**Kick-off: apple harvesting robot vehicle**

A harvesting contractor short of pickers wants a self-driving vehicle that picks apples along the row and fills the grower's bins. Its own engineers will run the machines, write the vision software and keep altering things, so everything must be easy to reach and change. We expect three a year. Cost matters moderately: a middle-priced machine, with no money for tooling.

**Fruit**
- Apples of 65 to 85 mm, up to 0.5 kg at the picking end, delivered unbruised.
- They hang 1.3 to 2.5 m above ground, 1.0 to 1.4 m from the middle of the alley, on one side.
- Picking one takes up to 32 N of pull and 1.1 N m of twist.

**Bin**
- The growers' wooden bin: 1165 mm square, 730 mm high, on three runners that leave 100 mm under the floor.
- The vehicle takes it off the ground empty and sets it down full. Bin and fruit: 450 kg.

**Ground and driving**
- Grass alleys with slopes to 10%, and humps of 100 mm under one wheel.
- 1.2 m/s on the level, and a turn within an 11 m circle.
- Driving straight with the picking gear folded: at most 1.75 m wide, 5.2 m long with a bin, and 3.6 m high under hail nets.
- At most 800 kg with an empty bin, for the trailer.

**Duty and surroundings**
- Eight hours a day, without mains in the rows. Refuelling at breaks is fine.
- Dust, dew and showers.
- People work nearby: emergency stops within reach and by radio, and finger gaps to ISO 13854.

We are a small special-machinery builder. We have welding, machining, sheet-metal work, printing and electronics assembly in house or nearby, and suppliers for castings, mouldings, extrusions, forgings and coatings.

---

**1. What the brief loads**

- Laden, the vehicle weighs about 1100 kg: 650 kg of machine (estimate) and 450 kg of bin.
- The furthest apple lies 1.4 m out and 2.5 m up. From a tilt axis 1725 mm high that is hypot(1.415, 0.775) = 1.61 m.
- The bin is 610 mm deep inside. An apple dropped that far bruises, so the fruit must be lowered.

**2. Bin behind, weight ahead**

A bin between the axles would balance better. But the frame would have to straddle 1165 mm, and the rear axle would bar the way to a bin on the ground. The bin therefore hangs behind. Two generators and the battery sit forward; the battery is ahead of the front axle. The price is a light steered axle, with about 16% of the laden weight (estimate). On a 10% climb that falls to about 11%: steering there has to be tested laden, and the nose weighted if it slides.

**3. A chassis without a jig**

Two folded channels of 5 mm 5052, 3500 long and 265 deep, carry everything. A welded tube frame would need a jig for three machines a year; here the laser-cut holes locate the cross members. The smaller lift frame behind is still welded. Over the rear axle the bin gives 4414 N × 0.941 m / 2 = 2.08 kN m per channel. That is 8 kN in a flange with 245 mm² left beside a bolt hole, or 33 MPa. The front tray and deck, under the generators, are 4 mm steel.

**4. One flat linkage reaches both tree and belt**

A serial arm would carry a 4.8 kg motor at its elbow, adding 4.84 × 9.81 × 0.475 = 23 N m to the tilt drive at full reach. Dropping the second pair of links would save about 10, and only about 8 N m is spare. I use a five-bar linkage: both shoulder motors stay on a tilting cradle, 500 apart, with 550 upper arms and 875 forearms. It also swings back over the conveyor, so it needs no slewing axis. Two thin rods and a bell crank keep the wrist square to the row.

- **Reach:** 1.82 m from the tilt axis.
- **Tilt, 73 N m rated:** about 8 kg of links centred 0.8 m out gives 63 N m, the apple 9, and the shoulder motors take off 7. That makes 65 N m (estimate).
- **Shoulders, 73 N m each:** with all 8.5 kg at the wrist, on the cradle's middle line, the cradle at 70° and a 32 N pull, 110 N × 0.885 m / 2 = 49 N m.
- **Wrist pitch, 8 N m:** the apple takes 0.5 × 9.81 × 0.43 = 2.1 N m, and wand and head about 3.
- **Elbow pins:** 12 mm, 42CrMo4. At 35 N m, gravity doubled for bumps, they see 206 MPa; 8 mm pins would see about 700.

The tilt shaft is 25 mm, in two sealed flange bearings. Links are black anodised 7075 tubes glued into milled blocks.

**5. Holding the apple**

A 43 mm bellows cup at 0.75 bar below the air holds 0.075 × π/4 × 40.6² = 97 N, against 32 N. A motor rated at 1.2 N m twists it. Turning an apple with 1.1 N m needs a friction of 1.1 / (97 × 0.0203) = 0.56 at the lip, or 0.83 while 32 N also pulls on it. This must be tested.

**6. Lower the bin, not the filler**

A fixed bin would need a filler that dives into it. Here the filler stays put and the bin sinks as a range sensor sees the fruit rise.

- The conveyor lies along the frame's brace at 25.5°. Soft fingers hold the fruit.
- A flapped belt carries each apple down. It steps on by one flap when its sensor sees fruit.
- A foam-lined tray turns at 6 rpm and lays the fruit in a ring. Tray and chutes fall 25°.

**7. Lifting 450 kg on a strap**

Two long screws would hold by themselves, but they must run together and stay clean in dust. I choose one braked strap winch, rated 7 kN for 4.85 kN. The strap breaks at 50 kN. Nothing catches the carriage if it parts, so nobody may stand under the bin. A catch on the carriage must grip the posts as soon as the strap slackens; its jerk on them has to be tested. The model that follows has no such catch, no safety scanners, no stop button at the bin, no laptop cover and only the 200 N m gearmotors, and must not be released so.

- **Forks:** 60 × 50 × 4 S355. 2207 N × 603 mm / 13 600 mm³ = 98 MPa at the heel, without its side plates.
- **Rollers:** 4414 × 643 / 620 / 2 = 2.3 kN each, in 100 × 50 × 10 channel posts. Each stud's sleeve, 25 × 4, stands 18 mm out of its upright and sees 2300 N × 44 mm / 1206 mm³ = 84 MPa there.

**8. Four wheels on rough grass**

The front axle rocks on a central pin by 4.8° each way, so its wheels follow 1330 × sin 4.8° = 111 mm. A 3 kN snag on one wheel would put 3 × 665 / 78 = 26 kN on the pivot's bushes. Acetal pads 377 mm out take it instead, at no more than 3 × 665 / 377 = 5.3 kN.

Each rear wheel has its own 1 kW hypoid gearmotor, 200 N m rated and 500 peak. The wheel bearing carries the weight, and a splined shaft brings the torque and clamps the bearing. An electric ram steers up to 35°.

**9. Power, cables and stopping**

One 3.5 kVA generator feeds a 960 W charger and the other the 1.1 kW compressor, whose starting surge then can't trip the charger. Its maker must still state that surge, as 3.5 kVA may not start it. A 48 V, 100 Ah battery covers peaks. Two cabinets stand back to back, and the drives clip onto a standard rail for easy changes. Each 48 V motor has one screened cable, tied along the structure with a loop at each joint. The vacuum hose follows the arm.

Five buttons or the radio drop both contactors, open the drives' safe-torque-off inputs and let the spring brakes close.

**10. Making three a year**

- Laser and press brake: frame, brackets, knuckles, axle housing, cabinets, chutes.
- Saw and drill: posts, rails, belt beds, forks, link tubes.
- Mill: link blocks, shoulder hubs, cradle seats.
- Lathe: pins, sleeves, rollers, drive shafts, whose splines are then hobbed.
- Nylon powder printing: picking head, conveyor foot, spreader hub.
- Cut sheet: rubber and foam linings.
- Bought: wheels, hubs, gearmotors, ram, winch, bearings, belts, generators, compressor, and the electronics except for our own input/output board.

**11. Assembly and service**

1. Bolt deck and trays between the channels.
2. Weld the rear frame, bolt it on and add the braces.
3. Fit the front axle, the rear axle with shimmed gearboxes, then the wheels.
4. Lower the carriage into its posts; fit stops, top bar, winch and strap.
5. Fit cabinets with the chassis looms, then pedestal, cradle, battery, generators and compressor.
6. Pin the linkage together and add the head.
7. Hang filler and conveyor, tension the belts by their jack screws, lay the other looms, close the lids and test the stops.

Cabinet lids unscrew above the frame and slide forward past the brace's posts, and belts are tensioned from outside.

**12. Check against the brief**

| Target | Verdict |
|---|---|
| Apples 65 to 85 mm | Met: filler passes 95 mm |
| Unbruised | To be tested |
| Picking zone | Met: 1.82 m reach for 1.61, and apples 23° below to 37° above the tilt axis, which turns from -30° to 70° |
| 0.5 kg, 32 N | Met with the pull along the wand: at the furthest apple the tilt takes 65 × 1.415 / 1.61 + 32 × 0.122 = 61 N m of 73 (estimate), the shoulders less than 49 of 73, the wrist 5 of 8; the cup holds 97 N, or 48 at half the vacuum |
| 1.1 N m twist | Drive met, with 2 N m at its peak for the seals' friction; grip to be tested |
| Bin from the ground, 450 kg | Met on flat ground: forks sink 20 mm clear of a standing bin, with 12 mm left under the carriage. On rough grass to be tested |
| 10% slope | Missed for long climbs: about 300 N m a wheel laden, against 200 rated and 500 for short spells. The grass's drag is a guess, so the gearmotors must be rated at 350 N m, which takes 1 kW × 350 / 200 = 1.75 kW each at the same speed; their room beside the tyres, the controller, fuses, contactors and cables have to be worked out anew |
| 100 mm humps | Met: 111 mm |
| 1.2 m/s | Met: 1.39 m/s; without the slope's 175 N m, a wheel needs about 300 - 175 = 125 of its 200 |
| 11 m circle | Met: nose corner runs at 4.9 m radius |
| Width, length, height | Met: 1.535, 4.70, 3.245 m for 1.75, 5.2, 3.6 |
| 800 kg | The budget was 605 kg with the bin; the pieces add up to about 705. Inside the limit, to be weighed |
| Eight hours | To be tested: charger and battery allow an average of (4.8 + 8 × 0.96) / 8 = 1.56 kW; the average draw isn't worked out yet |
| Showers | Missed: cabinets are sealed and filtered, but the open laptop needs a cover; room for its plugs, a dry way out for the cables and its cooling have to be worked out. Generators, compressor, battery, motors, cameras, satellite receiver and ejector have no stated rain rating: they need one, or covers. Dew in the cabinets is to be tested |
| Emergency stops | Met by radio and beside the frame, with buttons 408 and 2510 mm behind the nose. Missed at the bin, whose rear end is 4.70 - 2.51 = 2.2 m from the nearest: it needs a button of its own, clear of the lift. The fifth, on a cabinet's rear wall, is 170 mm inside the frame's side and wouldn't do for the right alone. The right channel's two are wired in series with the left rear one, as the safety relay has no input free |
| Finger gaps | Missed: the arm's links pass each other at 2 mm, so nobody may stand within its reach, and the lift's rollers run in open posts. The start key and lift stops are 1200 and 900 mm ahead of the posts. Safety scanners must stop the arm and the lift before anyone can touch them; their field between the trees has to be worked out. The lift's uprights keep their distance: right beside the rollers, their heel plates would pass the posts at 9 mm, so long studs and sleeves set them 18 mm further in, for 9 + 18 - 1.5 = 25.5 mm with the rollers' side play taken off |
| Cost | Not costed: the bought units have to be priced before release. Our own parts need no moulds or dies |

With a full bin at the top, the vehicle tips backward at about 15° (estimate) and must not be driven. Filling lowers the bin by 520 mm, and the vehicle then tips at about 19°. When the range sensor and the winch's encoder show a full bin, the controller must keep the winch from raising it above 1245 - 520 = 725 mm, where its fruit would meet the turning tray.

design.py (build123d, millimetres) builds the pieces and their assembly, and ends with product, the parts list, where each made piece names the folder of its shop programs. Its other words: bodies: what moves as one, the first standing still; joins: how the copies of a body hold; joints: a tree, each at 0 in the pose drawn; stops: copies that meet at the end of a range; loops: pins that close a linkage; couples: gears, screws, belts and cables; rolls: how it runs on the floor; cables: drawn only; order: each copy with the way it comes from, and how far; show: about six seconds of the product at work; along: threaded on before the wire is fixed; carries: the load of its use; yearly: how many are made in a year; spec: the ratings, loads, sizes and flows of such a product; drives: what moves each axis; tools: tool points with their payload; harnesses: wires and cables with their ends, holds and runs, cut to length. Part 1 of 7:

FILE: design.py
"""Apple harvesting vehicle: a truss chassis with a tilting five-bar suction arm, a conveyor, a bin filler and a bin lift."""
from contextlib import contextmanager
from math import acos, asin, atan2, copysign, cos, degrees, dist, hypot, radians, sin, sqrt, tan

from build123d import *


# Sheet and holes
BEND_R = {1.5: 2, 2: 2, 3: 4, 4: 5, 5: 8, 6: 9, 10: 12}  # inside radius by thickness
CLEAR = {2: 2.4, 3: 3.4, 4: 4.5, 5: 5.5, 6: 6.6, 8: 9, 10: 11, 12: 13.5, 14: 15, 16: 16.5}
BRACKET_T, PANEL_T, COVER_T, PAD_T = 3, 2, 1.5, 4
LEAD = 0.5  # lead-in chamfer

# Chassis: y runs back from the nose, and the vehicle's right side is -x
HALF, LENGTH, SILL, RAIL = 375, 3500, 455, 720
TRUSS_T, TRUSS_FLANGE, BOLT_X = 5, 60, 335
INNER = HALF - TRUSS_T
WINDOW_LOW, WINDOW_HIGH, WINDOW_PITCH, WINDOW_HALF, WINDOW_R = 498, 655, 300, 125, 12
AXLE_WEB = 130  # the web that is left standing over the front axle
TRAY_T, TRAY_HALF, TRAY_LIP = 4, 358, 30
TRAY_TOP = SILL + TRUSS_T + TRAY_T
NOSE_RAIL, NOSE_RAIL_BOLTS = (0, 150), (35, 118)
NOSE_SILL, NOSE_SILL_BOLTS = (0, 90), (30, 60)
FRONT_TRAY, FRONT_TRAY_BOLTS = (150, 810), (200, 760)
FRONT_TRAY_WINDOWS = [(-180, 180, 110, 320), (-215, 215, 455, 615)]  # under generator and battery
REAR_TRAY, REAR_TRAY_BOLTS = (2180, 2640), (2230, 2590)
DECK, DECK_TOP, DECK_BOLTS, DECK_BOLT_Z = (810, 2060), 605, (880, 1220, 1570, 1780), 640
DECK_WINDOWS = [(-135, 135, 165, 520), (-290, -125, 710, 1130), (125, 290, 710, 1130), (-85, 85, 710, 850), (-85, 85, 980, 1130)]
GENERATOR, GENERATOR_Y, GENERATOR_TUBE = (500, 390, 452), (365, 1045), 25
GENERATOR_FEET = [(x, y) for x in (-170, 170) for y in (-150, 150)]
PANEL_FACE, PANEL_SCREWS = (GENERATOR_TUBE - GENERATOR[1]) / 2 - 4, [(x, z) for x in (-212, 212) for z in (288, 340)]
BATTERY, BATTERY_Y, BATTERY_FEET = (480, 236, 240), 685, [(-258, 0), (258, 0)]  # ahead of the front axle, against the bin's weight
BATTERY_SOCKET, ISOLATOR_X, OUTLET, PLUG_L = (40, 170), 185, (230, -60, 365), 66
COMPRESSOR_Y, COMPRESSOR_FEET = 2410, [(x, y) for x in (-150, 150) for y in (-80, 80)]
LAMP, LAMP_SCREWS = (196, 85, 24), [(-60, 0), (60, 0)]
HEADLAMP_X, HEADLAMP_Y, HEADLAMP_Z = 315, 24, 570
HEADLAMP_BOLTS, HEADLAMP_SCREWS = [(y, 692) for y in (10, 36, 130, 170)], [(8, 560), (8, 610)]

# Wheels and axles
TYRE_D, TYRE_W, RIM_D, RIM_OFFSET = 652, 205, 406, 26
AXLE_Z, FRONT_AXLE, REAR_AXLE = TYRE_D / 2, 1220, 3180
HUB_X, FRONT_HUB_X, HUB_H, STUD_CIRCLE, RIM_T = 600, 615, 76, 114.3, 16  # hub 5 x 114.3
NUT_CONE = [(0, -2.5 * sqrt(3)), (7, -2.5 * sqrt(3)), (9.5, 0), (0, 0)]  # 60 degree seat of an M12 x 1.5 wheel nut
HUB_BOLTS = [(a, b) for a in (-38, 38) for b in (-38, 38)]
PIVOT_Z, BULKHEAD_GAP, BULKHEAD_T, BULKHEAD_HALF, BULKHEAD_LOW = 300, 104, 5, 475, 215
BULKHEAD_BOLTS = (92, 124)  # from the axle
PIVOT_PLATE, PIVOT_PLATE_T = 110, 10
PIVOT_BOLTS = [(a, b) for a in (-38, 38) for b in (-38, 38)]
TIMBER, TIMBER_X, TIMBER_LOW, TIMBER_BOLTS = (85, 45, 300), 430, 205, (255, 395)
BEAM, BEAM_WALL, BEAM_R, BEAM_HALF, KINGPIN_X = 80, 5, 8, 580, 545
ROCK_STOP_D, ROCK_STOPS, LIP_HALF = 30, [(-320, 82), (320, 82)], 400  # from the pivot
THRUST_PAD, THRUST_SPIGOT, THRUST_PLAY, HORN_T = 40, 16, 0.2, 5  # pads on the beam take a wheel's fore-and-aft load off the pivot's bushes
HORN_BOLTS, HORN_THROAT = [(y, z) for y in (-40, 40) for z in (490, 570)], 440  # from the axle
THRUST_X = HALF + HORN_T / 2
BOSS_D, PIN_D, PIN_PLAY, END_PLAY, PIN_THREAD_L, PIN_WASHER = 48, 25, 0.06, 0.2, 30, 6
PIN_SHANK, BOSS_PLAY = 17, 1  # each pin clamps a sleeve, on which its boss turns with this end play
BIG_BUSH, SMALL_BUSH = (25, 32, 25, 39, 3.5), (20, 26, 15, 32, 3)  # bore, outside, length, flange, its thickness
KNUCKLE_T, KNUCKLE_GAP, KNUCKLE_W = 10, 162, 120
ACKERMANN, TIE_ARM, RAM_ARM, LOCK = 15, 175, 240, 35
TIE_T, TIE_W, RAM_X, RAM_EYE, LINK_THREAD = 12, 50, 135, 15, 12
RAM_SHANK, RAM_BOSS_D, RAM_TUBE_L = 14, 40, 340
HOUSING_LOW, HOUSING_HALF, HOUSING_T, END_PLATE_T, HOUSING_BOLTS = 235, 105, 5, 10, (-35, 55)
HOUSING_WINDOWS = (-225, 0, 225)
RIB_BOLTS = [(y, 482) for y in (-235, -205, 70, 100)]  # at two nodes of the truss, from the axle
GEARBOX_X, GEARBOX_W, HYPOID_DROP = 480, 120, 30
GEARBOX_SHIM = 2  # the gearbox finds its place on the shaft; then it is shimmed, and bolted through wide holes
GEARBOX_FEET = [(x, y) for x in (-42, 42) for y in (-55, 55)]
SHAFT_D, SHAFT_START = 35, 420
GEARBOX_KEY, TILT_KEY = (10, 8, 80, 5), (6, 6, 22, 3.5)  # DIN 6885: width, height, length, seat depth
SPLINE_MODULE, SPLINE_TEETH, SPLINE_ANGLE, SPLINE_PLAY, SPLINE_L = IN / 24, 26, 30, 0.04, 50  # the hub's spline, ANSI B92.1, 24/48 pitch, side fit
STUB_D, STUB_HEAD = 26, (42, 14, 36)  # clamps a front hub's bearing; its head's diameter, height and flats
SPLINE_ROOT, WAIST_D, WAIST_L, WAIST_TAPER = 25.1, 25, 11, 5  # the waist, in which the hob runs out

# Rear frame and braces; on a brace, s runs up its top edge and n stands square to it
POST_Y, POST_W, POST_D, POST_WALL, POST_LOW, POST_TOP = 3460, 100, 50, 10, 235, 2340
POST_FRONT, POST_BACK = POST_Y - POST_W / 2, POST_Y + POST_W / 2
POST_BOLTS, TOP_BOLT_X, TOP_BOLT_Z = (510, 590, 670), 340, 2316
TUBE, TUBE_WALL = 40, 3
CRUSH_SLEEVE, STUD_SLEEVE, SLEEVE_PLAY = (14, 2.5), (25, 4), 0.2  # diameter and wall, round each bolt that crosses a tube
CROSS_TUBE_Z, CROSS_TUBE_HALF, DIAGONAL_Z, DIAGONAL_ANGLE = 685, 365, 1075, 42
SILL_TUBE_Z, SILL_TAIL = SILL - TUBE / 2, 15  # bolted under the lower flanges, which end this far behind the bolts, it brings them the bin's side load
TUBE_PACKER = (20, 30)  # solid bar, which stands the cross tubes and the diagonal off the posts
TOP_RAIL_Z, TOP_RAIL_L, END_BAR_Y = 2140, 825, 4310
RAIL_DROP = 2 * TUBE  # the right rail lies lower, under the feed chute
TOP_BAR_T, TOP_BAR_LOW, TOP_BAR_TOP = 6, 2300, 2356
SLOPE, BRACE_FOOT, BRACE_W, BRACE_T = 25.5, (255, 715), 50, 4
BRACE_FOOT_BOLTS, BRACE_TOP_BOLTS = [(-40, -17), (-12, -24)], [(3435, -25), (3468, -25)]
TABLE_BOLTS = [(985, -18), (1130, -18)]
PROP_Y, PROP_X, CROSS_BAR_S, CROSS_BAR, CROSS_BAR_HALF = 1915, 342, 2650, 50, 368
STAY_D, STAY_WALL, STAY_X, STAY_N = 32, 2, 290, -19
MAST, MAST_WALL, MAST_LOW, MAST_TOP, MAST_BOLT_Z = 25, 2, 2080, 3055, 2105
ROUTER_X, ROUTER_SCREWS = 335, [(-40, 0), (15, 0)]
TOP_CAMERA_X, RECEIVER_X = 160, 300
CAMERA, CAMERA_SCREWS = (90, 25, 25), [(-22.5, 0), (22.5, 0)]
RECEIVER_SCREWS = [(-12, 0), (12, 0)]

# Bin lift
UPRIGHT, UPRIGHT_WALL, UPRIGHT_R, UPRIGHT_X, UPRIGHT_LOW, UPRIGHT_TOP = 50, 4, 6, 264, 1277, 2235
# Rollers and carriage pass the cross tubes, the diagonal and their packers, and the bin the posts, with more than ISO 13854's 25 for a finger.
# The heel plates run 27 from the posts, less 1.5 of side play. The rollers run in open posts: the key and the stop buttons stand away from them.
UPRIGHT_DEEP, CARRIAGE_SETBACK = 80, 25
BIN_STOP, BIN_STOP_WALL, BIN_STOP_L, BIN_STOP_Z = 20, 2, 120, 1370  # keeps the bin off the posts
UPRIGHT_HOLES = range(1700, 2160, 65)
ROLLER_D, ROLLER_FLANGE, ROLLER_STAND, ROLLER_Z = 78, 92, 18, (1580, 2200)  # the stud sleeves stand so far out of the uprights
FORK_H, FORK_WALL, FORK_L, FORK_TIP, HEEL_T, HEEL_L = 60, 4, 1120, -60, 4, 170
RUNG_D, RUNG_WALL, HEEL_TUBE_WALL, RUNG_Z = 42, 4, 2, (1345, 1630)
CARRIAGE_T, CARRIAGE_LOW, CARRIAGE_TOP = 3, 1325, 1645
PLUG_WELD, PLUG_WELDS = 16, (20, 245, 295)  # up each edge of the carriage plate
BIN, BIN_H, BIN_SKID, BIN_Y, BIN_LOW = 1165, 730, 100, 4121, 1245  # empty; the level sensor lowers it as it fills, by 520 or more in all
LIFT_UP, LIFT_DOWN, STOP_D, STOP_L = 20, BIN_LOW + 20, 30, 28  # the forks sink 20 clear of a bin on the ground
STOP_Z = (ROLLER_Z[0] - LIFT_DOWN - (ROLLER_D + STOP_D) / 2, ROLLER_Z[1] + LIFT_UP + (ROLLER_D + STOP_D) / 2)
STRAP_W, STRAP_T, CORE_R, COIL_R, DRUM_Z = 50, 3, 20, 45, 2245  # three turns stay on with the bin down
STRAP_PIN_D, STRAP_PIN_Z, STRAP_LAP, STRAP_LUG_T, STRAP_LUG_GAP = 20, 1680, 150, 6, STRAP_W + END_PLAY
UPRIGHT_Y = POST_FRONT + CARRIAGE_SETBACK + CARRIAGE_T + UPRIGHT_DEEP / 2
DRUM_Y, WINCH_BOLTS = UPRIGHT_Y - COIL_R - STRAP_T, (-70, 70)

# Conveyor and filler
BELT_ROLLER_D, BELT_ROLLER_L, BELT_W, BELT_T, TROUGH, SIDE_T = 60, 106, 98, 2, 110, 3
CROWN, CROWN_L = 0.4, 25  # each roller tapers at both ends, and so centres its belt
BED_H, BED_WALL, BED_N, BED_GAP, PACKER = 50, 2, 4, 55, 6
CONVEYOR_HEAD, CONVEYOR_L = (3745, -28), 2090  # stretches the 4360 belt by 0.34%
CONVEYOR_TAKE_UP, FILLER_TAKE_UP = 22, 6  # each way, 1% of the belt; right out, the fingers sweep 5 from the foot's wall
JACK_AT, JACK_BLOCK, JACK_SCREW_L, JACK_EYE = (75, 12), 20, 120, 9  # the block's bolt, from the idler; a DIN 444 eye bolt
CONVEYOR_X = -(HALF + BRACE_T + PACKER + SIDE_T + TROUGH / 2)
CONVEYOR_BOLTS = [(JACK_AT[0] - CONVEYOR_L, JACK_AT[1]), *[(s, BED_N) for s in (-1500, -950, -500)]]  # from the head roller
FOOT_BOLTS = [(-2168, 42), (-2175, -38), (-1915, -66)]
FOOT_WINDOW = [(-2110, -50, 3), (-2000, -72, 10), (-1935, -68, 5), (-1950, -46, 5)]
FINGER_H, FINGER_PITCH, FLAP_H, FLAP_PITCH = 45, 104.2, 98, 128
FIRST_FLAP, BELT_SPONGE = 90, 6  # a flap waits just under the feed chute's lip, and sponge on the belt stops the fruit
FILLER_TURN, FILLER_Z, FILLER_L, FILLER_WALL_N = 52, 2250, 415, -136  # over the bin's middle, facing the conveyor's head; for fruit up to 95
FILLER_BEAM_Z, FILLER_PACKER, BEAM_END = TOP_RAIL_Z + TUBE, 15, 22
FILLER_HANGERS = [(FILLER_BEAM_Z - FILLER_Z, n) for n in (0, 110)]
FILLER_WALL_BOLTS, FILLER_BED_BOLT = [(s, FILLER_WALL_N - 18) for s in (-250, -470)], (JACK_AT[0] - FILLER_L, JACK_AT[1])
CHUTE_FALL = 25  # of both chutes and the spreader: an apple tips off its end at 22 degrees
CHUTE_L, CHUTE_LIP, CHUTE_BOLTS = 135, -FILLER_L - 97, [(20, 30), (100, 30)]
FEED_L, FEED_LIP, FEED_FLARE, FEED_BOLTS, FOAM_T = 455, -206, 7, [(-20, 45), (-110, 45)], 10
SPREADER_AT, SPREADER_Z, SPREADER_MOTOR_Z = (75, -110), 1555, 1708  # its axis on the filler
SPREADER_W, SPREADER_WALL, SPREADER_TAIL, SPREADER_NOSE, APRON = 340, 45, 165, 220, 145
CURTAIN_AT, CURTAIN_BAR, CURTAIN_DROP, STRIP_GAP = (150, 130), 26, 110, 3  # the bar's bolts on the tray
SPREADER_BOLTS, SPREADER_SCREWS, SPREADER_PIN = [(s, n) for s in (-452, -392) for n in (48, 102)], 64, 20
SENSOR, SENSOR_SCREWS, LEVEL_N, POCKET_EYE = (44, 20, 32), [(-15, 0), (15, 0)], -370, (-180, -76)
BELT_MOTOR_SCREWS = [(a, b) for a in (-28, 28) for b in (-28, 28)]
BELT_BEARING_BOLTS = [(0, -38), (0, 38)]
FOOT_Y, FOOT_LOW, FOOT_TOP, FOOT_PLATE_SCREWS = 1660, 1315, 1478, [(-32, 72), (32, 72)]

# Pedestal
TABLE_Y, TABLE_L, TABLE_TOP, TABLE_T, TABLE_HALF = 1220, 230, 1255, 5, 360
TABLE_SCREWS, SUPPORT_FEET, SUPPORT_FOOT_Y = (-25, 25), (-230, -80, 40), 66
SUPPORT_T, SUPPORT_GAP, STANDOFF_D = 6, 204, 30
SUPPORT_OUT = SUPPORT_GAP / 2 + SUPPORT_T
TILT_X, TILT_Z, TILT, TILT_RANGE = 15, 1725, 34, (-30, 70)
SUPPORT_TIES, MOTOR_TIES = [(-290, -385), (74, -330), (30, -120)], [(-150, -232), (74, -215)]  # from the tilt axis
TILT_BEARING_TURN, TILT_BEARING_BOLTS, MOTOR_PLATE_T = -20, 99, 10  # UCFL205
FLOOD_X, FLOOD_Z, FLOOD_Y, FLOOD_BOLTS = -128, -133, 102, [(-103, -153), (-103, -113)]
TILT_RING, BELT_RING = (25, 34, 35, 6), (12, 19, 19, 4)  # inner rings: bore, outside, length, grub screw
FLOOD_DROP, CAMERA_RISE = 20, 45
REGULATOR_X, EJECTOR_X, AIR_SCREWS = -30, 200, [(-30, 0), (30, 0)]

# Arm; on the cradle, u points at the fruit, v forward and n up
SERVO_PILOT, SERVO_CIRCLE, SERVO_SHAFT, SERVO_SHAFT_L, SERVO_COLLAR = 50, 70, 22, 50, 20
GEARHEAD_D, GEARHEAD_L, SERVO_W, SERVO_L = 80, 92, 86, 104
CRADLE_N, CRADLE_T, SHOULDER_U, SHOULDER_V = 52, 12, -75, 250
WING_HOLES = [(90, 20), (90, -20)]
LUG_V, LUG_L, LUG_W, LUG_SCREWS = 240, 60, 52, [(-13, 15), (13, 15), (-13, 45), (13, 45)]
SLIT, PINCH_SEAT, PINCH_NOTCH, PINCH_SCREWS = 2, 14, 12, [(-16.5, 15), (-16.5, 45)]
TILT_SHAFT_D, TILT_SHAFT_END = 25, 30
UPPER_ARM, FOREARM, SHOULDER_ANGLE, SHOULDER_RANGE = 550, 875, 111, (2, 117)
ARM_TUBE, ARM_WALL, SOCKET_D, SOCKET_FLOOR, SOCKET_MOUTH = 25, 1.5, 25.1, 22, 55
FOREARM_WALL = 3
ELBOW_N, ELBOW_H, EYE_H, EYE_W, SHIM = 104, 75, 30, 40, 2
HUB_N, HUB_W = CRADLE_N + SERVO_COLLAR, 48
TUBE_N = (ELBOW_N + EYE_H / 2, ELBOW_N + ELBOW_H - EYE_H / 2)
LINK_BEARING, SPINDLE_BEARING = (12, 28, 8), (12, 21, 5)  # 6001 and 6801
LINK_SEAT, SPINDLE_SEAT, JOURNAL = LINK_BEARING[1] - 0.02, SPINDLE_BEARING[1] - 0.01, LINK_BEARING[0] + 0.01  # N7, M7 and m5
BEARING_CLEAR, HUB_WELL, HUB_GRIP, KEYWAY_TOP, SEAL_BORE, SPINDLE_SOCKET = 24, 32, 31, 13.8, 12.1, 9
ROD_THREAD, LUG_THREAD, STANDOFF_THREAD, AXLE_THREAD, ROLLER_BORE = 22, 24, 30, 19, 32  # depths
CRANK_H, CRANK_T = 2 * LINK_BEARING[2] + SHIM, 12
INNER_CRANK, OUTER_CRANK = (180, 160), (110, 65)  # length and angle of each parallelogram's short side
ROD_D, ROD_WALL, ROD_END_L, BALL_W, BALL_WASHER = 12, 3, 26, 12, 1.6
WRIST_W, WRIST_BOLTS = 44, [(31, 140), (31, 165)]
PITCH_U, PITCH_N, PITCH, PITCH_RANGE = 85, 122, -10, (-120, 40)
CHEEK_T, SHELF_N, PITCH_CIRCLE, ROOT_CIRCLE, ROOT_T = 5, 228, 47, 20, 32
HEAD_AT, HEAD, HEAD_WALL, NECK_WALL, NECK_L, COLLAR = 243, (108, 56, 74), 3, 5, 30, (38, 2)
HEAD_SCREWS = [(x, z) for x in (6, 72) for z in (-31, 31)]
TWIST_FACE, SLEEVE_AT, SLEEVE_L, SLEEVE_D, SLEEVE_CIRCLE = 62, 79, 34, 28, 38
SEAL_Z, PORT_Z, HOSE_Z = (9.5, 24.5), 17, 24
TWIST_D, TWIST_L, TWIST_SCREWS = 22, 90, [(-8.5, 0), (8.5, 0), (0, -8.5)]  # gearhead, motor and encoder; the tail lies in the wand
TWIST_PLATE, TWIST_PLATE_T, GROOVE_PLAY = 32, 3, 0.2
WAND_WALL, WAND_SLOT, WAND_SLOT_AT = 1, (8, 36), 176  # lets the twist motor's lead out
HEAD_LIP = (28, 8)  # width and thickness, under the collar
CUP_AT, CUP_D, CUP_H, APPLE_D = 115, 43, 40, 78
CUP_SPIGOT, CUP_SPIGOT_L, CUP_LAND = 10.5, 12, 3  # knurled to carry the twist, but for a smooth land that seals

# Cabinets: x along the back wall, y up, z toward the lid
CABINET, CABINET_T, CABINET_X, CABINET_Y, CABINET_LIP = (600, 400, 195), 1.5, 110, 1730, 22
LID_LOW, LID_GAP, GASKET_T, CLINCH_HOLE = 120, 2, 3, 6.4  # the lid clears the truss, and squeezes its foam by a third
CABINET_FEET = [(x, z) for x in (-255, 255) for z in (40, 140)]
LID_X, LID_Y = (-287, -96, 96, 287), (133, 267, 387)
LID_SCREWS = [(x, y) for x in LID_X for y in LID_Y if y != LID_Y[1] or abs(x) == LID_X[-1]]
DIN_Y, DIN_H = 300, 7.5  # top-hat rail EN 60715, 35 x 7.5
POWER_RAIL, DRIVE_RAIL = (0, 550), (-78, 380)  # middle and length
BOARD, BOARD_AT, BOARD_STANDOFF = (150, 110, 1.6), (197, 290), 12
BOARD_HOLES = [(x, y) for x in (-70, 70) for y in (-50, 50)]
BOARD_PLUGS = {  # what each feeds, its place and its nets
    "J1": ("Supply", -50, 43, ("+24V", "+24V", "GND", "GND")),
    "J2": ("Conveyor", 28, -42, ("CONVEYOR+", "CONVEYOR-")),
    "J3": ("Filler and spreader", 54, -42, ("FILLER+", "FILLER-", "SPREADER+", "SPREADER-")),
    "J4": ("Headlamps", 2, -42, ("HEAD+", "HEAD+", "HEAD-", "HEAD-")),
    "J5": ("Floodlamps", -24, -42, ("FLOOD+", "FLOOD+", "FLOOD-", "FLOOD-")),
    "J6": ("Ejector", -50, -42, ("VALVE+", "VALVE-", "GND", "VACUUM")),  # pin for pin the M8 socket of IEC 60947-5-2: supply, input, 0 V, output
    "J7": ("Wrist pitch", -21, 43, ("PITCH+", "GND", "CANH", "CANL")),
    "J8": ("Adapter, router and fan", 3, 43, ("AUX+", "AUX+", "AUX+", "GND", "GND", "GND")),
    "J9": ("Cup twist", 30, 43, ("TWIST-", "TWIST+", "+5V", "GND", "TWIST_A", "TWIST_B")),
    "J10": ("Drives", 55, 43, ("CANH", "CANL", "GND")),
    "J11": ("Safety relay", 25, 0, ("+24V", "RUN")),
    "J12": ("Fruit sensors", -57, -6, ("SENSE+", "POCKET", "GND", "SENSE+", "LEVEL", "GND")),
}
RAIL_UNITS = {"Mains breaker": (36, 90, 80), "Charger": (110, 125, 150), "Fuse block": (72, 130, 100), "Contactor": (70, 110, 115), "Converter": (65, 125, 125), "Laptop adapter": (22.5, 90, 100),
              "Safety relay": (45, 100, 120), "Precharge unit": (22.5, 100, 115), "Servo drive": (36, 120, 120), "Motor controller": (50, 140, 150), "End clamp": (9.5, 55, 37)}  # width, height, depth
CHOPPER, CHOPPER_AT, CHOPPER_FEET = (160, 35, 60), (-90, 135), [(-90, 0), (90, 0)]  # on the drive cabinet's floor
STOP_SCREWS, EARTH_STUD, CHASSIS_STUD, RING_T = [(-20, -27), (20, 27)], (272, 165), (280, 90), 0.8
NOSE_BUTTON, START_KEY, LIFT_BUTTON = ((y, 680) for y in (408, 2210, 2510))  # outside the left truss, and the buttons outside the right one too, out of reach of the lift
FILTER, FILTER_T, FILTER_HOLE, FAN_AT, REAR_VENT, FRONT_VENT = 150, 5, 125, (60, 90), -115, 70
FILTER_SCREWS = [(a, b) for a in (-68, 68) for b in (-68, 68)]

# Cable ways
GLANDS = {"Wide": (50, 62, 52, 35), "Large": (40, 53, 46, 27.5), "Medium": (32, 41, 35, 21), "Small": (25, 33, 30, 18)}  # thread, flats, height, bore
POWER_GLANDS = {"power link": ("Wide", -100, 80), "supply": ("Large", 215, 70), "stops": ("Small", -235, 130)}
DRIVE_GLANDS = {"arm": ("Wide", -175, 80), "chassis": ("Wide", -10, 110), "drive link": ("Wide", 100, 80), "rear": ("Large", 190, 80)}
TABLE_GLANDS = {"table front": ("Large", 145, -66), "table rear": ("Medium", 140, 70), "table middle": ("Small", -180, 0)}
DECK_GLANDS = {"deck": ("Wide", -50, 910)}
DECK_TIES, TIE_HOLE = [(20, 1420), (230, 1265), (325, 830)], 7
FRONT_TRAY_TIES, REAR_TRAY_TIES = [(x, y) for x in (-300, 300) for y in (700, 450, 200)], [(0, 2240), (0, 2520), (296, 2230)]
LEVER_TIE, CHEEK_TIE, MID_PITCH = (53, 165), (-5, 198), sum(PITCH_RANGE) / 2
CAMERA_TIE_V, CAMERA_TAB = 124, 24  # on the wrist, behind the camera's plug
CABLE_ARM, CABLE_ARM_W, CABLE_ARM_BOLTS, PLUG_LEAN = (-133, 166, -30), 28, (215, 240), 30  # u, v, n of the tie behind each shoulder's plug


def polar(length, angle, start=(0, 0)):
    return start[0] + length * cos(radians(angle)), start[1] + length * sin(radians(angle))


def circle_of(count, diameter, first=45, centre=(0, 0)):
    return [polar(diameter / 2, first + 360 / count * k, centre) for k in range(count)]


def on_brace(s, n):
    """y and z of a point given along a brace."""
    return polar(n, SLOPE + 90, polar(s, SLOPE, BRACE_FOOT))


# Sizes that follow from those above
TIE_PIN, RAM_PIN = polar(TIE_ARM, 90 + ACKERMANN), polar(RAM_ARM, 90 + ACKERMANN)
TIE_HALF, RAM_L = KINGPIN_X + TIE_PIN[0], RAM_X + KINGPIN_X + RAM_PIN[0]
KINGPIN_GRIP = KNUCKLE_GAP + 2 * KNUCKLE_T
LINK_SHANK = TIE_T + SMALL_BUSH[4] + BOSS_PLAY  # leaves the tie rod free, however thick its plate is rolled
GEARBOX_FOOT = HOUSING_LOW + HOUSING_T + GEARBOX_SHIM - AXLE_Z
SPLINE_D, HUB_MINOR, HUB_MAJOR = (round(SPLINE_MODULE * (SPLINE_TEETH + k), 2) for k in (1, -1, 1.8))  # ANSI B92.1
WAIST = [(d / 2, -SPLINE_L - z) for d, z in ((SPLINE_D, -WAIST_TAPER), (WAIST_D, 0), (WAIST_D, WAIST_L), (SPLINE_D, WAIST_L + WAIST_TAPER))]  # from the spline's end
PIVOT_GRIP = BULKHEAD_GAP + 2 * (BULKHEAD_T + PIVOT_PLATE_T)
BARREL_L, PIVOT_BOSS_L = (gap - 2 * BIG_BUSH[4] - BOSS_PLAY for gap in (KNUCKLE_GAP, BULKHEAD_GAP))
PROP_L = BRACE_FOOT[1] + (PROP_Y - BRACE_FOOT[0]) * tan(radians(SLOPE)) - BRACE_W / cos(radians(SLOPE)) - RAIL
CROSS_TUBE_Y, PACKER_X = POST_FRONT - TUBE_PACKER[1] - TUBE / 2, CROSS_TUBE_HALF - TUBE_PACKER[0] / 2
DIAGONAL_L = 2 * CROSS_TUBE_HALF / cos(radians(DIAGONAL_ANGLE))
STAY_L = (STAY_X + HALF) * sqrt(2)
RUNG_L, STRAP_PIN_GRIP = 2 * UPRIGHT_X - UPRIGHT, STRAP_LUG_GAP + 2 * STRAP_LUG_T
BEAM_ASIDE = -SPREADER_AT[1] - TROUGH / 2 - SIDE_T - FILLER_PACKER - TUBE / 2
BEAM_MIDDLE = polar(BEAM_ASIDE, FILLER_TURN + 90, (0, BIN_Y))
BEAM_SPAN = ((TUBE / 2 - INNER - BEAM_MIDDLE[0]) / cos(radians(FILLER_TURN)), (END_BAR_Y - BEAM_MIDDLE[1]) / sin(radians(FILLER_TURN)))
BEAM_BOLTS = [polar(s, FILLER_TURN, BEAM_MIDDLE) for s in BEAM_SPAN]  # where the filler's beam crosses the right top rail and the end bar
SHOULDER = (SHOULDER_U, SHOULDER_V)
ELBOW = polar(UPPER_ARM, SHOULDER_ANGLE, SHOULDER)
FOREARM_ANGLE = -degrees(asin(ELBOW[1] / FOREARM))
WRIST = (polar(FOREARM, FOREARM_ANGLE, ELBOW)[0], 0)
ANCHOR = polar(*INNER_CRANK, SHOULDER)

# Features that many pieces share
CUT = Mode.SUBTRACT
X, Y, Z = Vector(1, 0, 0), Vector(0, 1, 0), Vector(0, 0, 1)


def plan(z=0):
    """Sketch plane of x and y, facing +z."""
    return Plane.XY.offset(z)


def side(x=0):
    """Sketch plane of y and z, facing +x."""
    return Plane.YZ.offset(x)


def front(y=0):
    """Sketch plane of x and z, facing -y."""
    return Plane.XZ.offset(-y)


def rect(x0, x1, y0, y1, r=0):
    return [(x0, y0, r), (x1, y0, r), (x1, y1, r), (x0, y1, r)]


def mirrored(half):
    """A whole outline from its half at +x."""
    return [*half, *[(-p[0], *p[1:]) for p in reversed(half)]]


def outline(corners):
    """A polygon; a third number at a corner is its radius."""
    with BuildSketch() as sketch:
        Polygon(*[c[:2] for c in corners], align=None)
        for corner in corners:
            if len(corner) > 2 and corner[2]:
                fillet(sketch.vertices().sort_by_distance((*corner[:2], 0))[0], corner[2])
    return sketch.sketch


def slab(plane, corners, depth, mode=Mode.ADD):
    extrude(plane * outline(corners), amount=depth, dir=plane.z_dir, mode=mode)


def block(x0, x1, y0, y1, z0, z1, mode=Mode.ADD, r=0):
    slab(plan(z0), rect(x0, x1, y0, y1, r), z1 - z0, mode)


def discs(plane, diameter, depth, points=((0, 0),), mode=Mode.ADD):
    with BuildSketch(plane) as sketch:
        with Locations(*points):
            Circle(diameter / 2)
    extrude(sketch.sketch, amount=depth, dir=plane.z_dir, mode=mode)


def holes(plane, diameter, depth, points=((0, 0),)):
    discs(plane, diameter, depth, points, CUT)


def slots(plane, length, width, depth, points=((0, 0),), turn=0, mode=CUT):
    with BuildSketch(plane) as sketch:
        with Locations(*points):
            SlotOverall(length, width, rotation=turn)
    extrude(sketch.sketch, amount=depth, dir=plane.z_dir, mode=mode)


def hexagon(plane, flats, depth, mode=Mode.ADD):
    slab(plane, circle_of(6, flats / cos(radians(30)), 0), depth, mode)


def turned(profile, plane=Plane.XY, mode=Mode.ADD):
    """Revolves corners (radius, height) about the plane's normal."""
    revolve(plane.location * (Plane.XZ * outline(profile)), Axis(plane.origin, plane.z_dir), mode=mode)


def bore(mouth, inward, diameter, depth):
    """A flat-bottomed seat with its lead-in."""
    r = diameter / 2
    turned([(0, 0), (r + LEAD, 0), (r, LEAD), (r, depth), (0, depth)], Plane(mouth, z_dir=inward), CUT)


def folded(plane, path, t, depth):
    """Sheet with square bends: path is one face of its section, and the metal lies to the left of it."""
    ways = [(Vector(b) - Vector(a)).normalized() for a, b in zip(path, path[1:])]
    lefts = [Z.cross(w) * t for w in ways]
    near, far = [path[0]], [tuple(Vector(path[0]) + lefts[0])[:2]]
    for k, corner in enumerate(path[1:-1]):
        outside = ways[k].cross(ways[k + 1]).Z > 0
        near.append((*corner, BEND_R[t] + t * outside))
        far.append((*tuple(Vector(corner) + lefts[k] + lefts[k + 1])[:2], BEND_R[t] + t * (not outside)))
    slab(plane, [*near, path[-1], tuple(Vector(path[-1]) + lefts[-1])[:2], *reversed(far)], depth)


def box_tube(plane, w, h, wall, length, r=0):
    slab(plane, rect(-w / 2, w / 2, -h / 2, h / 2, r), length)
    slab(plane, rect(wall - w / 2, w / 2 - wall, wall - h / 2, h / 2 - wall, max(r - wall, 0)), length, CUT)


def round_tube(diameter, wall, length):
    with BuildPart() as part:
        discs(plan(), diameter, length)
        holes(plan(), diameter - 2 * wall, length)
    return part.part


def turned_piece(profile):
    with BuildPart() as part:
        turned(profile)
    return part.part


def ring(inside, outside, length, edge=0.3):
    a, b = inside / 2, outside / 2
    return turned_piece([(a, 0), (b - edge, 0), (b, edge), (b, length - edge), (b - edge, length), (a, length)])


def other_hand(piece, plane=Plane.YZ):
    with BuildPart() as part:
        add(piece)
        mirror(about=plane, mode=Mode.REPLACE)
    return part.part


def shifted(points, dx=0, dy=0):
    return [(x + dx, y + dy) for x, y in points]


def gland_holes(entries, depth):
    for size, x, y in entries.values():
        holes(plan(), GLANDS[size][0] + 0.4, depth, [(x, y)])


def tie_holes(spots, start):
    holes(plan(), TIE_HOLE, -TRAY_T, [p for dx in (-12, 12) for p in shifted(spots, dx, -start)])


def box_holes(plane, t):
    """For the screws and the lead of a rear-mounted switch box."""
    holes(plane, CLEAR[4], -t, STOP_SCREWS)
    holes(plane, 20, -t)


def filter_holes(plane):
    slab(plane, rect(-FILTER_HOLE / 2, FILTER_HOLE / 2, -FILTER_HOLE / 2, FILTER_HOLE / 2, 2), -CABINET_T, CUT)
    holes(plane, 2.8, -CABINET_T, FILTER_SCREWS)


def sleeved_holes(plane, across, wall, points):
    """For M8 bolts across a tube: a sleeve passes the wall at the plane, and clamps the far one."""
    holes(plane, CLEAR[8], across, points)
    holes(plane, CRUSH_SLEEVE[0] + SLEEVE_PLAY, copysign(wall, across), points)


# Chassis
def truss_windows():
    low, high, r = WINDOW_LOW, WINDOW_HIGH, WINDOW_R
    ahead, behind = FRONT_AXLE - AXLE_WEB / 2, FRONT_AXLE + AXLE_WEB / 2
    downs = [235, 578, *range(2060, 3300, WINDOW_PITCH)]
    ups = [408, *range(1910, 3200, WINDOW_PITCH)]
    return [*[[(y - WINDOW_HALF, high, r), (y, low + 12, r), (y + WINDOW_HALF, high, r)] for y in downs],
            *[[(y - WINDOW_HALF + 10, low, r), (y + WINDOW_HALF - 10, low, r), (y, high - 5, r)] for y in ups],
            [(36, 564, r), (125, 564, r), (36, 675, 8)],
            [(97, low, r), (180, low, r), (150, 550, r), (97, 550, r)],
            [(14, low, 8), (82, low, 8), (45, 560, r)],
            [(650, 490, r), (ahead, 490, r), (ahead, 595, 25), (760, 595, 25)],
            [(behind, 490, r), (1740, 490, r), (1640, 595, 25), (behind, 595, 25)],
            [(3305, low, r), (3425, low, r), (3425, high, r)]]


def truss(switch_boxes):
    with BuildPart() as part:
        folded(front(), [(-TRUSS_FLANGE, 0), (0, 0), (0, RAIL - SILL), (-TRUSS_FLANGE, RAIL - SILL)], TRUSS_T, -LENGTH)
        web = Plane((0, 0, -SILL), x_dir=Y, z_dir=X)
        for z, tail in ((SILL, SILL_TAIL), (RAIL - 14, -TUBE / 2 - 5)):  # the flanges stop short of the post
            slab(web, rect(CROSS_TUBE_Y + tail, LENGTH, z, z + 14), -TRUSS_FLANGE, CUT)
        for window in truss_windows():
            slab(web, window, -TRUSS_T, CUT)
        holes(web, CLEAR[8], -TRUSS_T, [*[(y, DECK_BOLT_Z) for y in DECK_BOLTS], *[on_brace(*p) for p in BRACE_FOOT_BOLTS]])
        holes(web, CLEAR[10], -TRUSS_T, [*[(POST_Y, z) for z in POST_BOLTS], *shifted(RIB_BOLTS, REAR_AXLE), *shifted(HORN_BOLTS, FRONT_AXLE)])
        holes(web, CLEAR[6], -TRUSS_T, HEADLAMP_BOLTS)
        holes(web, CLEAR[4], -TRUSS_T, HEADLAMP_SCREWS)
        for spot in switch_boxes:
            box_holes(Plane(web.from_local_coords(spot), x_dir=Z, z_dir=X), TRUSS_T)
        under = [*NOSE_SILL_BOLTS, *FRONT_TRAY_BOLTS, *REAR_TRAY_BOLTS, *[FRONT_AXLE + way * y for way in (-1, 1) for y in BULKHEAD_BOLTS], CROSS_TUBE_Y]
        holes(plan(), CLEAR[8], TRUSS_T, [(BOLT_X - HALF, y) for y in under])
        holes(plan(), CLEAR[10], TRUSS_T, [(BOLT_X - HALF, REAR_AXLE + y) for y in HOUSING_BOLTS])
        holes(plan(RAIL - SILL), CLEAR[8], -TRUSS_T, [(BOLT_X - HALF, y) for y in NOSE_RAIL_BOLTS])
    return part.part


def make_left_truss():
    return truss([NOSE_BUTTON, START_KEY, LIFT_BUTTON])


def make_right_truss():
    with BuildPart() as part:
        add(other_hand(truss([])))
        for y, z in (NOSE_BUTTON, LIFT_BUTTON):
            box_holes(Plane((0, y, z - SILL), x_dir=Z, z_dir=-X), TRUSS_T)
    return part.part


def tray(span, bolts, lip=TRAY_LIP):
    """A cross member with its top at z = 0 and a lip folded down between the trusses at each edge."""
    length = span[1] - span[0]
    folded(side(-TRAY_HALF), [(length, -lip), (length, 0), (0, 0), (0, -lip)], TRAY_T, 2 * TRAY_HALF)
    for way in (-1, 1):
        for y in (0, length - 12):
            block(way * (HALF - TRUSS_FLANGE - 3), way * TRAY_HALF, y, y + 12, -lip, 0, CUT)
    holes(plan(), CLEAR[8], -TRAY_T, [(x, y - span[0]) for x in (-BOLT_X, BOLT_X) for y in bolts])


def make_nose_rail():
    with BuildPart() as part:
        tray(NOSE_RAIL, NOSE_RAIL_BOLTS, 44)
        holes(front(), 7, -TRAY_T, [(x, -30) for x in (-295, -245, 245, 295)])
        slots(front(), 34, 10, -TRAY_T, [(0, -31)])
    return part.part


def make_nose_sill():
    with BuildPart() as part:
        tray(NOSE_SILL, NOSE_SILL_BOLTS, 24)
    return part.part


def make_front_tray():
    with BuildPart() as part:
        tray(FRONT_TRAY, FRONT_TRAY_BOLTS)
        holes(plan(), CLEAR[8], -TRAY_T, shifted(GENERATOR_FEET, 0, GENERATOR_Y[0] - FRONT_TRAY[0]))
        holes(plan(), CLEAR[8], -TRAY_T, shifted(BATTERY_FEET, 0, BATTERY_Y - FRONT_TRAY[0]))
        tie_holes(FRONT_TRAY_TIES, FRONT_TRAY[0])
        for window in FRONT_TRAY_WINDOWS:
            block(*window, -TRAY_T, 0, CUT, r=30)
    return part.part


def make_rear_tray():
    with BuildPart() as part:
        tray(REAR_TRAY, REAR_TRAY_BOLTS)
        holes(plan(), CLEAR[8], -TRAY_T, shifted(COMPRESSOR_FEET, 0, COMPRESSOR_Y - REAR_TRAY[0]))
        tie_holes(REAR_TRAY_TIES, REAR_TRAY[0])
    return part.part


def make_deck():
    with BuildPart() as part:
        folded(front(), [(-INNER, 60), (-INNER, -TRAY_T), (INNER, -TRAY_T), (INNER, 60)], TRAY_T, DECK[0] - DECK[1])
        holes(side(-INNER), CLEAR[8], 2 * INNER, [(y - DECK[0], DECK_BOLT_Z - DECK_TOP) for y in DECK_BOLTS])
        holes(plan(), CLEAR[8], -TRAY_T, shifted(GENERATOR_FEET, 0, GENERATOR_Y[1] - DECK[0]))
        holes(plan(), CLEAR[6], -TRAY_T, [(way * (CABINET_X + z), CABINET_Y - DECK[0] + x) for way in (-1, 1) for x, z in CABINET_FEET])
        holes(plan(), CLEAR[5], -TRAY_T, [(-CABINET_X - CHASSIS_STUD[1], CABINET_Y - DECK[0] - CHASSIS_STUD[0])])
        tie_holes(DECK_TIES, DECK[0])
        gland_holes(DECK_GLANDS, -TRAY_T)
        for window in DECK_WINDOWS:
            block(*window, -TRAY_T, 0, CUT, r=30)
    return part.part


def make_left_lamp_bracket():
    with BuildPart() as part:
        folded(plan(-75), [(0, -HEADLAMP_Y), (0, BRACKET_T), (-80, BRACKET_T)], BRACKET_T, 155)
        slab(side(), [(-HEADLAMP_Y, 80), (-6, 80), (-6, 108, 6), (160, 108, 5), (160, 134, 5), (-HEADLAMP_Y, 134, 3)], -BRACKET_T)
        for d, spots in ((6, HEADLAMP_BOLTS), (4, HEADLAMP_SCREWS)):
            holes(side(), CLEAR[d], -BRACKET_T, shifted(spots, -HEADLAMP_Y, -HEADLAMP_Z))
        holes(front(), CLEAR[5], -BRACKET_T, [(HEADLAMP_X - INNER, z) for z, _ in LAMP_SCREWS])
    return part.part


def make_right_lamp_bracket():
    return other_hand(make_left_lamp_bracket())


# Front axle
def bulkhead_holes():
    holes(front(), PIN_D + 2, BULKHEAD_T)
    holes(front(), CLEAR[10], BULKHEAD_T, PIVOT_BOLTS)
    holes(front(), CLEAR[12], BULKHEAD_T, ROCK_STOPS)
    holes(plan(SILL - PIVOT_Z), CLEAR[8], -BULKHEAD_T, [(x, BULKHEAD_GAP / 2 - y) for x in (-BOLT_X, BOLT_X) for y in BULKHEAD_BOLTS])


def make_front_bulkhead():
    top, low = SILL - PIVOT_Z, BULKHEAD_LOW + BULKHEAD_T - PIVOT_Z
    with BuildPart() as part:
        folded(side(-BULKHEAD_HALF), [(42, low), (0, low), (0, top), (-90, top)], BULKHEAD_T, 2 * BULKHEAD_HALF)
        for way in (-1, 1):
            block(way * HALF, way * BULKHEAD_HALF, -90, 0, top - 18, top, CUT)
            block(way * LIP_HALF, way * BULKHEAD_HALF, -BULKHEAD_T, 42, low - BULKHEAD_T, low + 13, CUT)
            slab(front(), [(way * 356, 0, 4), (way * 326, 30, 4), (way * 356, 64, 4)], BULKHEAD_T, CUT)
        bulkhead_holes()
        holes(front(), CLEAR[8], BULKHEAD_T, [(x, z - PIVOT_Z) for x in (-TIMBER_X, TIMBER_X) for z in TIMBER_BOLTS])
    return part.part


def make_rear_bulkhead():
    top = SILL - PIVOT_Z
    with BuildPart() as part:
        folded(side(-LIP_HALF), [(0, -60), (0, top), (-90, top)], BULKHEAD_T, 2 * LIP_HALF)
        for way in (-1, 1):
            block(way * HALF, way * LIP_HALF, -90, 0, top - 18, top, CUT)
            slab(front(), [(way * 65, -60), (way * 100, 5, 30), (way * 260, 45, 30), (way * 345, -60)], BULKHEAD_T, CUT)
        bulkhead_holes()
    return part.part


def make_horn_plate():
    """Bolted to the truss's web, it straddles both bulkheads, and backs them where the thrust pads bear."""
    gap, low, top = BULKHEAD_GAP / 2 + BULKHEAD_T + 0.1, PIVOT_Z - 30, HORN_BOLTS[-1][1] + 20
    with BuildPart() as part:
        slab(side(), mirrored([(gap, HORN_THROAT, 3), (gap, low, 3), (gap + 16, low, 8), (gap + 80, SILL, 30), (gap, top, 12)]), HORN_T)
        holes(side(), CLEAR[10], HORN_T, HORN_BOLTS)
    return part.part


def make_thrust_pad():
    """Its spigot is pressed into the beam's wall."""
    r, spigot, high = THRUST_PAD / 2, THRUST_SPIGOT / 2 + 0.04, (BULKHEAD_GAP - BEAM) / 2 - THRUST_PLAY
    return turned_piece([(0, -BEAM_WALL - 1), (spigot - 1, -BEAM_WALL - 1), (spigot, -BEAM_WALL), (spigot, 0), (r, 0), (r, high - 1), (r - 1, high), (0, high)])


def make_pivot_plate():
    half = PIVOT_PLATE / 2
    with BuildPart() as part:
        block(-half, half, -half, half, 0, PIVOT_PLATE_T, r=15)
        holes(plan(), PIN_SHANK, PIVOT_PLATE_T)
        holes(plan(), CLEAR[10], PIVOT_PLATE_T, PIVOT_BOLTS)
    return part.part


def make_timber_stop():
    w, t, h = TIMBER
    with BuildPart() as part:
        block(-w / 2, w / 2, -t / 2, t / 2, 0, h, r=3)
        holes(front(t / 2), CLEAR[8], t, [(0, z - TIMBER_LOW) for z in TIMBER_BOLTS])
    return part.part


def make_rock_stop():
    """Bolted between both bulkheads, where the beam's top meets it."""
    return ring(CLEAR[12], ROCK_STOP_D, BULKHEAD_GAP, LEAD)


def make_axle_beam():
    with BuildPart() as part:
        box_tube(side(-BEAM_HALF), BEAM, BEAM, BEAM_WALL, 2 * BEAM_HALF, BEAM_R)
        holes(plan(-BEAM / 2), BOSS_D + 0.2, BEAM, [(-KINGPIN_X, 0), (KINGPIN_X, 0)])
        holes(front(BEAM / 2), BOSS_D + 0.2, BEAM)
        holes(front(BEAM / 2), THRUST_SPIGOT, BEAM, [(-THRUST_X, 0), (THRUST_X, 0)])
    return part.part


def boss(length):
    r, seat, half = BOSS_D / 2, BIG_BUSH[1] / 2, length / 2
    end = [(r, half - 1), (r - 1, half), (seat + LEAD, half), (seat, half - LEAD)]
    return turned_piece([*end, *[(x, -z) for x, z in reversed(end)]])


def make_pivot_boss():
    return boss(PIVOT_BOSS_L)


def make_kingpin_barrel():
    return boss(BARREL_L)


def shoulder_pin(d, shank, thread, thread_l, head_d, head_h, flats):
    """The head bears on z = 0; under the shank come a relief and the thread."""
    r, m, tip = d / 2, thread / 2, -shank - thread_l
    root, relief = m * 0.8, thread / 4
    with BuildPart() as part:
        turned([(0, head_h), (head_d / 2 - LEAD, head_h), (head_d / 2, head_h - LEAD), (head_d / 2, 0), (r, 0), (r, LEAD - shank), (r - LEAD, -shank),
                (root, -shank), (root, -shank - relief), (m, -shank - relief), (m, tip + 1), (m - 1, tip), (0, tip)])
        for way in (-1, 1):
            block(-head_d, head_d, way * flats / 2, way * head_d, 1.5, head_h, CUT)
    return part.part


def make_kingpin():
    return shoulder_pin(PIN_SHANK - PIN_PLAY, KINGPIN_GRIP - 1.5, 16, PIN_THREAD_L, 36, 8, 30)


def make_pivot_pin():
    return shoulder_pin(PIN_SHANK - PIN_PLAY, PIVOT_GRIP - 1.5, 16, PIN_THREAD_L, 36, 8, 30)


def make_stub_axle():
    """Takes the drive shaft's place in a front hub: it preloads the bearing, and shuts the bore."""
    return shoulder_pin(STUB_D - PIN_PLAY, HUB_H - 1.5, 16, PIN_THREAD_L, *STUB_HEAD)


def make_kingpin_sleeve():
    """Holds the knuckle's legs apart, so that the nut's force passes by the bushes."""
    return ring(PIN_SHANK, PIN_D - PIN_PLAY, KNUCKLE_GAP)


def make_pivot_sleeve():
    """Passes both bulkheads, and holds the pivot plates apart."""
    return ring(PIN_SHANK, PIN_D - PIN_PLAY, BULKHEAD_GAP + 2 * BULKHEAD_T)


def make_pin_washer():
    return ring(CLEAR[16], 40, PIN_WASHER, LEAD)


def make_link_pin():
    return shoulder_pin(SMALL_BUSH[0] - PIN_PLAY, LINK_SHANK, LINK_THREAD, 29, 32, 6, 27)


def make_ram_pin():
    return shoulder_pin(RAM_SHANK - PIN_PLAY, 2 * RAM_EYE + KNUCKLE_T - 1, LINK_THREAD, 21, 32, 6, 27)


def make_ram_boss():
    """The pin clamps its wide foot onto the steering arm; the ram's eye turns on its spigot."""
    hole, foot, spigot, top = RAM_SHANK / 2, RAM_BOSS_D / 2, (SMALL_BUSH[0] - PIN_PLAY) / 2, 2 * RAM_EYE + END_PLAY
    return turned_piece([(hole, 0), (foot - LEAD, 0), (foot, LEAD), (foot, RAM_EYE - 4), (foot - 4, RAM_EYE), (spigot, RAM_EYE), (spigot, top - 0.3), (spigot - 0.3, top), (hole, top)])


def knuckle(pins):
    """A folded C round the kingpin; its lower leg runs back as the steering arm."""
    web, high, half, (tip_x, tip_y) = FRONT_HUB_X - KINGPIN_X, KINGPIN_GRIP / 2, KNUCKLE_W / 2, pins[-1]
    with BuildPart() as part:
        folded(front(-half), [(-110, -high), (web, -high), (web, high), (-110, high)], KNUCKLE_T, -400)
        slab(plan(-high), [(web, -half), (web, half), (14, half, 10), (tip_x + 22, tip_y + 30, 18), (tip_x - 34, tip_y + 18, 18), (-50, 15, 60), (-30, -25, 20), (0, -half, 10)], 2 * high, Mode.INTERSECT)
        slab(plan(), [(web, half), (0, half), (-30, 25), (-30, -half), (-120, -half), (-120, 400), (web, 400)], high, CUT)
        holes(plan(-high), PIN_SHANK, 2 * high)
        for spot, d in zip(pins, (LINK_THREAD + 0.2, RAM_SHANK)):
            holes(plan(-high), d, KNUCKLE_T, [spot])
        holes(side(web), CLEAR[12], -KNUCKLE_T, HUB_BOLTS)
        holes(side(web), 60.4, -KNUCKLE_T)
    return part.part


def make_left_knuckle():
    return knuckle([TIE_PIN])


def make_right_knuckle():
    return other_hand(knuckle([TIE_PIN, RAM_PIN]))


def make_tie_rod():
    with BuildPart() as part:
        slots(plan(), 2 * TIE_HALF + TIE_W, TIE_W, TIE_T, mode=Mode.ADD)
        holes(plan(), SMALL_BUSH[1], TIE_T, [(-TIE_HALF, 0), (TIE_HALF, 0)])
    return part.part

def make_ram_bracket():
    with BuildPart() as part:
        slab(plan(), [(-25, 0, 5), (75, 0, 5), (75, 50, 20), (20, RAM_PIN[1] + 22, 18), (-25, RAM_PIN[1] + 22, 18)], TIE_T)
        holes(plan(), LINK_THREAD + 0.2, TIE_T, [(0, RAM_PIN[1])])
    return part.part


# Rear axle
def make_axle_housing():
    low, top, half = HOUSING_LOW - AXLE_Z, SILL - AXLE_Z, HOUSING_HALF
    with BuildPart() as part:
        folded(side(6 - HUB_X), [(-half, low), (half, low), (half, top), (HOUSING_BOLTS[0] - 20, top)], HOUSING_T, 2 * HUB_X - 12)
        holes(plan(top), CLEAR[10], -HOUSING_T, [(x, y) for x in (-BOLT_X, BOLT_X) for y in HOUSING_BOLTS])
        holes(plan(low), CLEAR[12], HOUSING_T, [*shifted(GEARBOX_FEET, -GEARBOX_X), *shifted(GEARBOX_FEET, GEARBOX_X)])
        slots(plan(low), 180, 110, HOUSING_T, [(x, 0) for x in HOUSING_WINDOWS])
        slots(plan(top), 180, 70, -HOUSING_T, [(x, sum(HOUSING_BOLTS) / 2) for x in HOUSING_WINDOWS])
        slots(front(half), 180, 110, HOUSING_T, [(x, (low + top) / 2) for x in HOUSING_WINDOWS])
    return part.part


def housing_section():
    """The floor, the top and the back of the housing's inside."""
    return HOUSING_LOW + HOUSING_T - AXLE_Z, SILL - HOUSING_T - AXLE_Z, HOUSING_HALF - HOUSING_T


def make_axle_end_plate():
    low, top, back = housing_section()
    with BuildPart() as part:
        slab(side(), [(-back, low), (back, low, 9), (back, top, 9), (-back, top)], END_PLATE_T)
        holes(side(), 60.4, END_PLATE_T)
        slots(side(), 170, 70, END_PLATE_T, [(-back, (low + top) / 2)], 90)
        holes(side(), CLEAR[12], END_PLATE_T, HUB_BOLTS)
    return part.part


def make_axle_rib():
    """Props the housing's open section, and reaches round its top to bring the wheel's torque into the truss's web."""
    low, top, back = housing_section()
    (first, _), (last, high) = RIB_BOLTS[0], RIB_BOLTS[-1]
    lip, over, edge = HOUSING_BOLTS[0] - 21, top + HOUSING_T + 0.5, high + 16 - AXLE_Z
    with BuildPart() as part:
        slab(side(), [(-back, low), (back, low, 9), (back, top, 9), (lip, top), (lip, over), (last + 18, over, 4), (last + 18, edge, 8), (first - 18, edge, 8), (first - 18, over, 8),
                      (-back - 25, 20, 60)], HOUSING_T)
        holes(side(), 120, HOUSING_T, [(0, 15)])
        holes(side(), CLEAR[10], HOUSING_T, shifted(RIB_BOLTS, 0, -AXLE_Z))
    return part.part


def keyseat(key, diameter, z):
    slots(side(diameter / 2 - key[3]), key[2], key[0], key[1], [(0, z)], 90)


def spline(root_d, tip_d, play=0):
    """The section of an involute spline; play thickens its teeth."""
    pitch_r, slant, turn = SPLINE_MODULE * SPLINE_TEETH / 2, radians(SPLINE_ANGLE), 360 / SPLINE_TEETH
    radii, wider = (root_d / 2, (root_d + tip_d) / 4, tip_d / 2), play / 2
    rolls = [acos(pitch_r * cos(slant) / r) for r in radii]
    flank = [(r, turn / 4 + degrees(wider / pitch_r + tan(slant) - slant - tan(roll) + roll)) for r, roll in zip(radii, rolls)]
    with BuildSketch() as sketch:
        with BuildLine():
            for k in range(SPLINE_TEETH):
                rising, falling = ([polar(r, k * turn + way * half) for r, half in flank] for way in (-1, 1))
                ThreePointArc(*rising)
                ThreePointArc(rising[2], polar(tip_d / 2, k * turn), falling[2])
                ThreePointArc(*reversed(falling))
                ThreePointArc(falling[0], polar(root_d / 2, (k + 0.5) * turn), polar(root_d / 2, (k + 1) * turn - flank[0][1]))
        make_face()
    return sketch.sketch
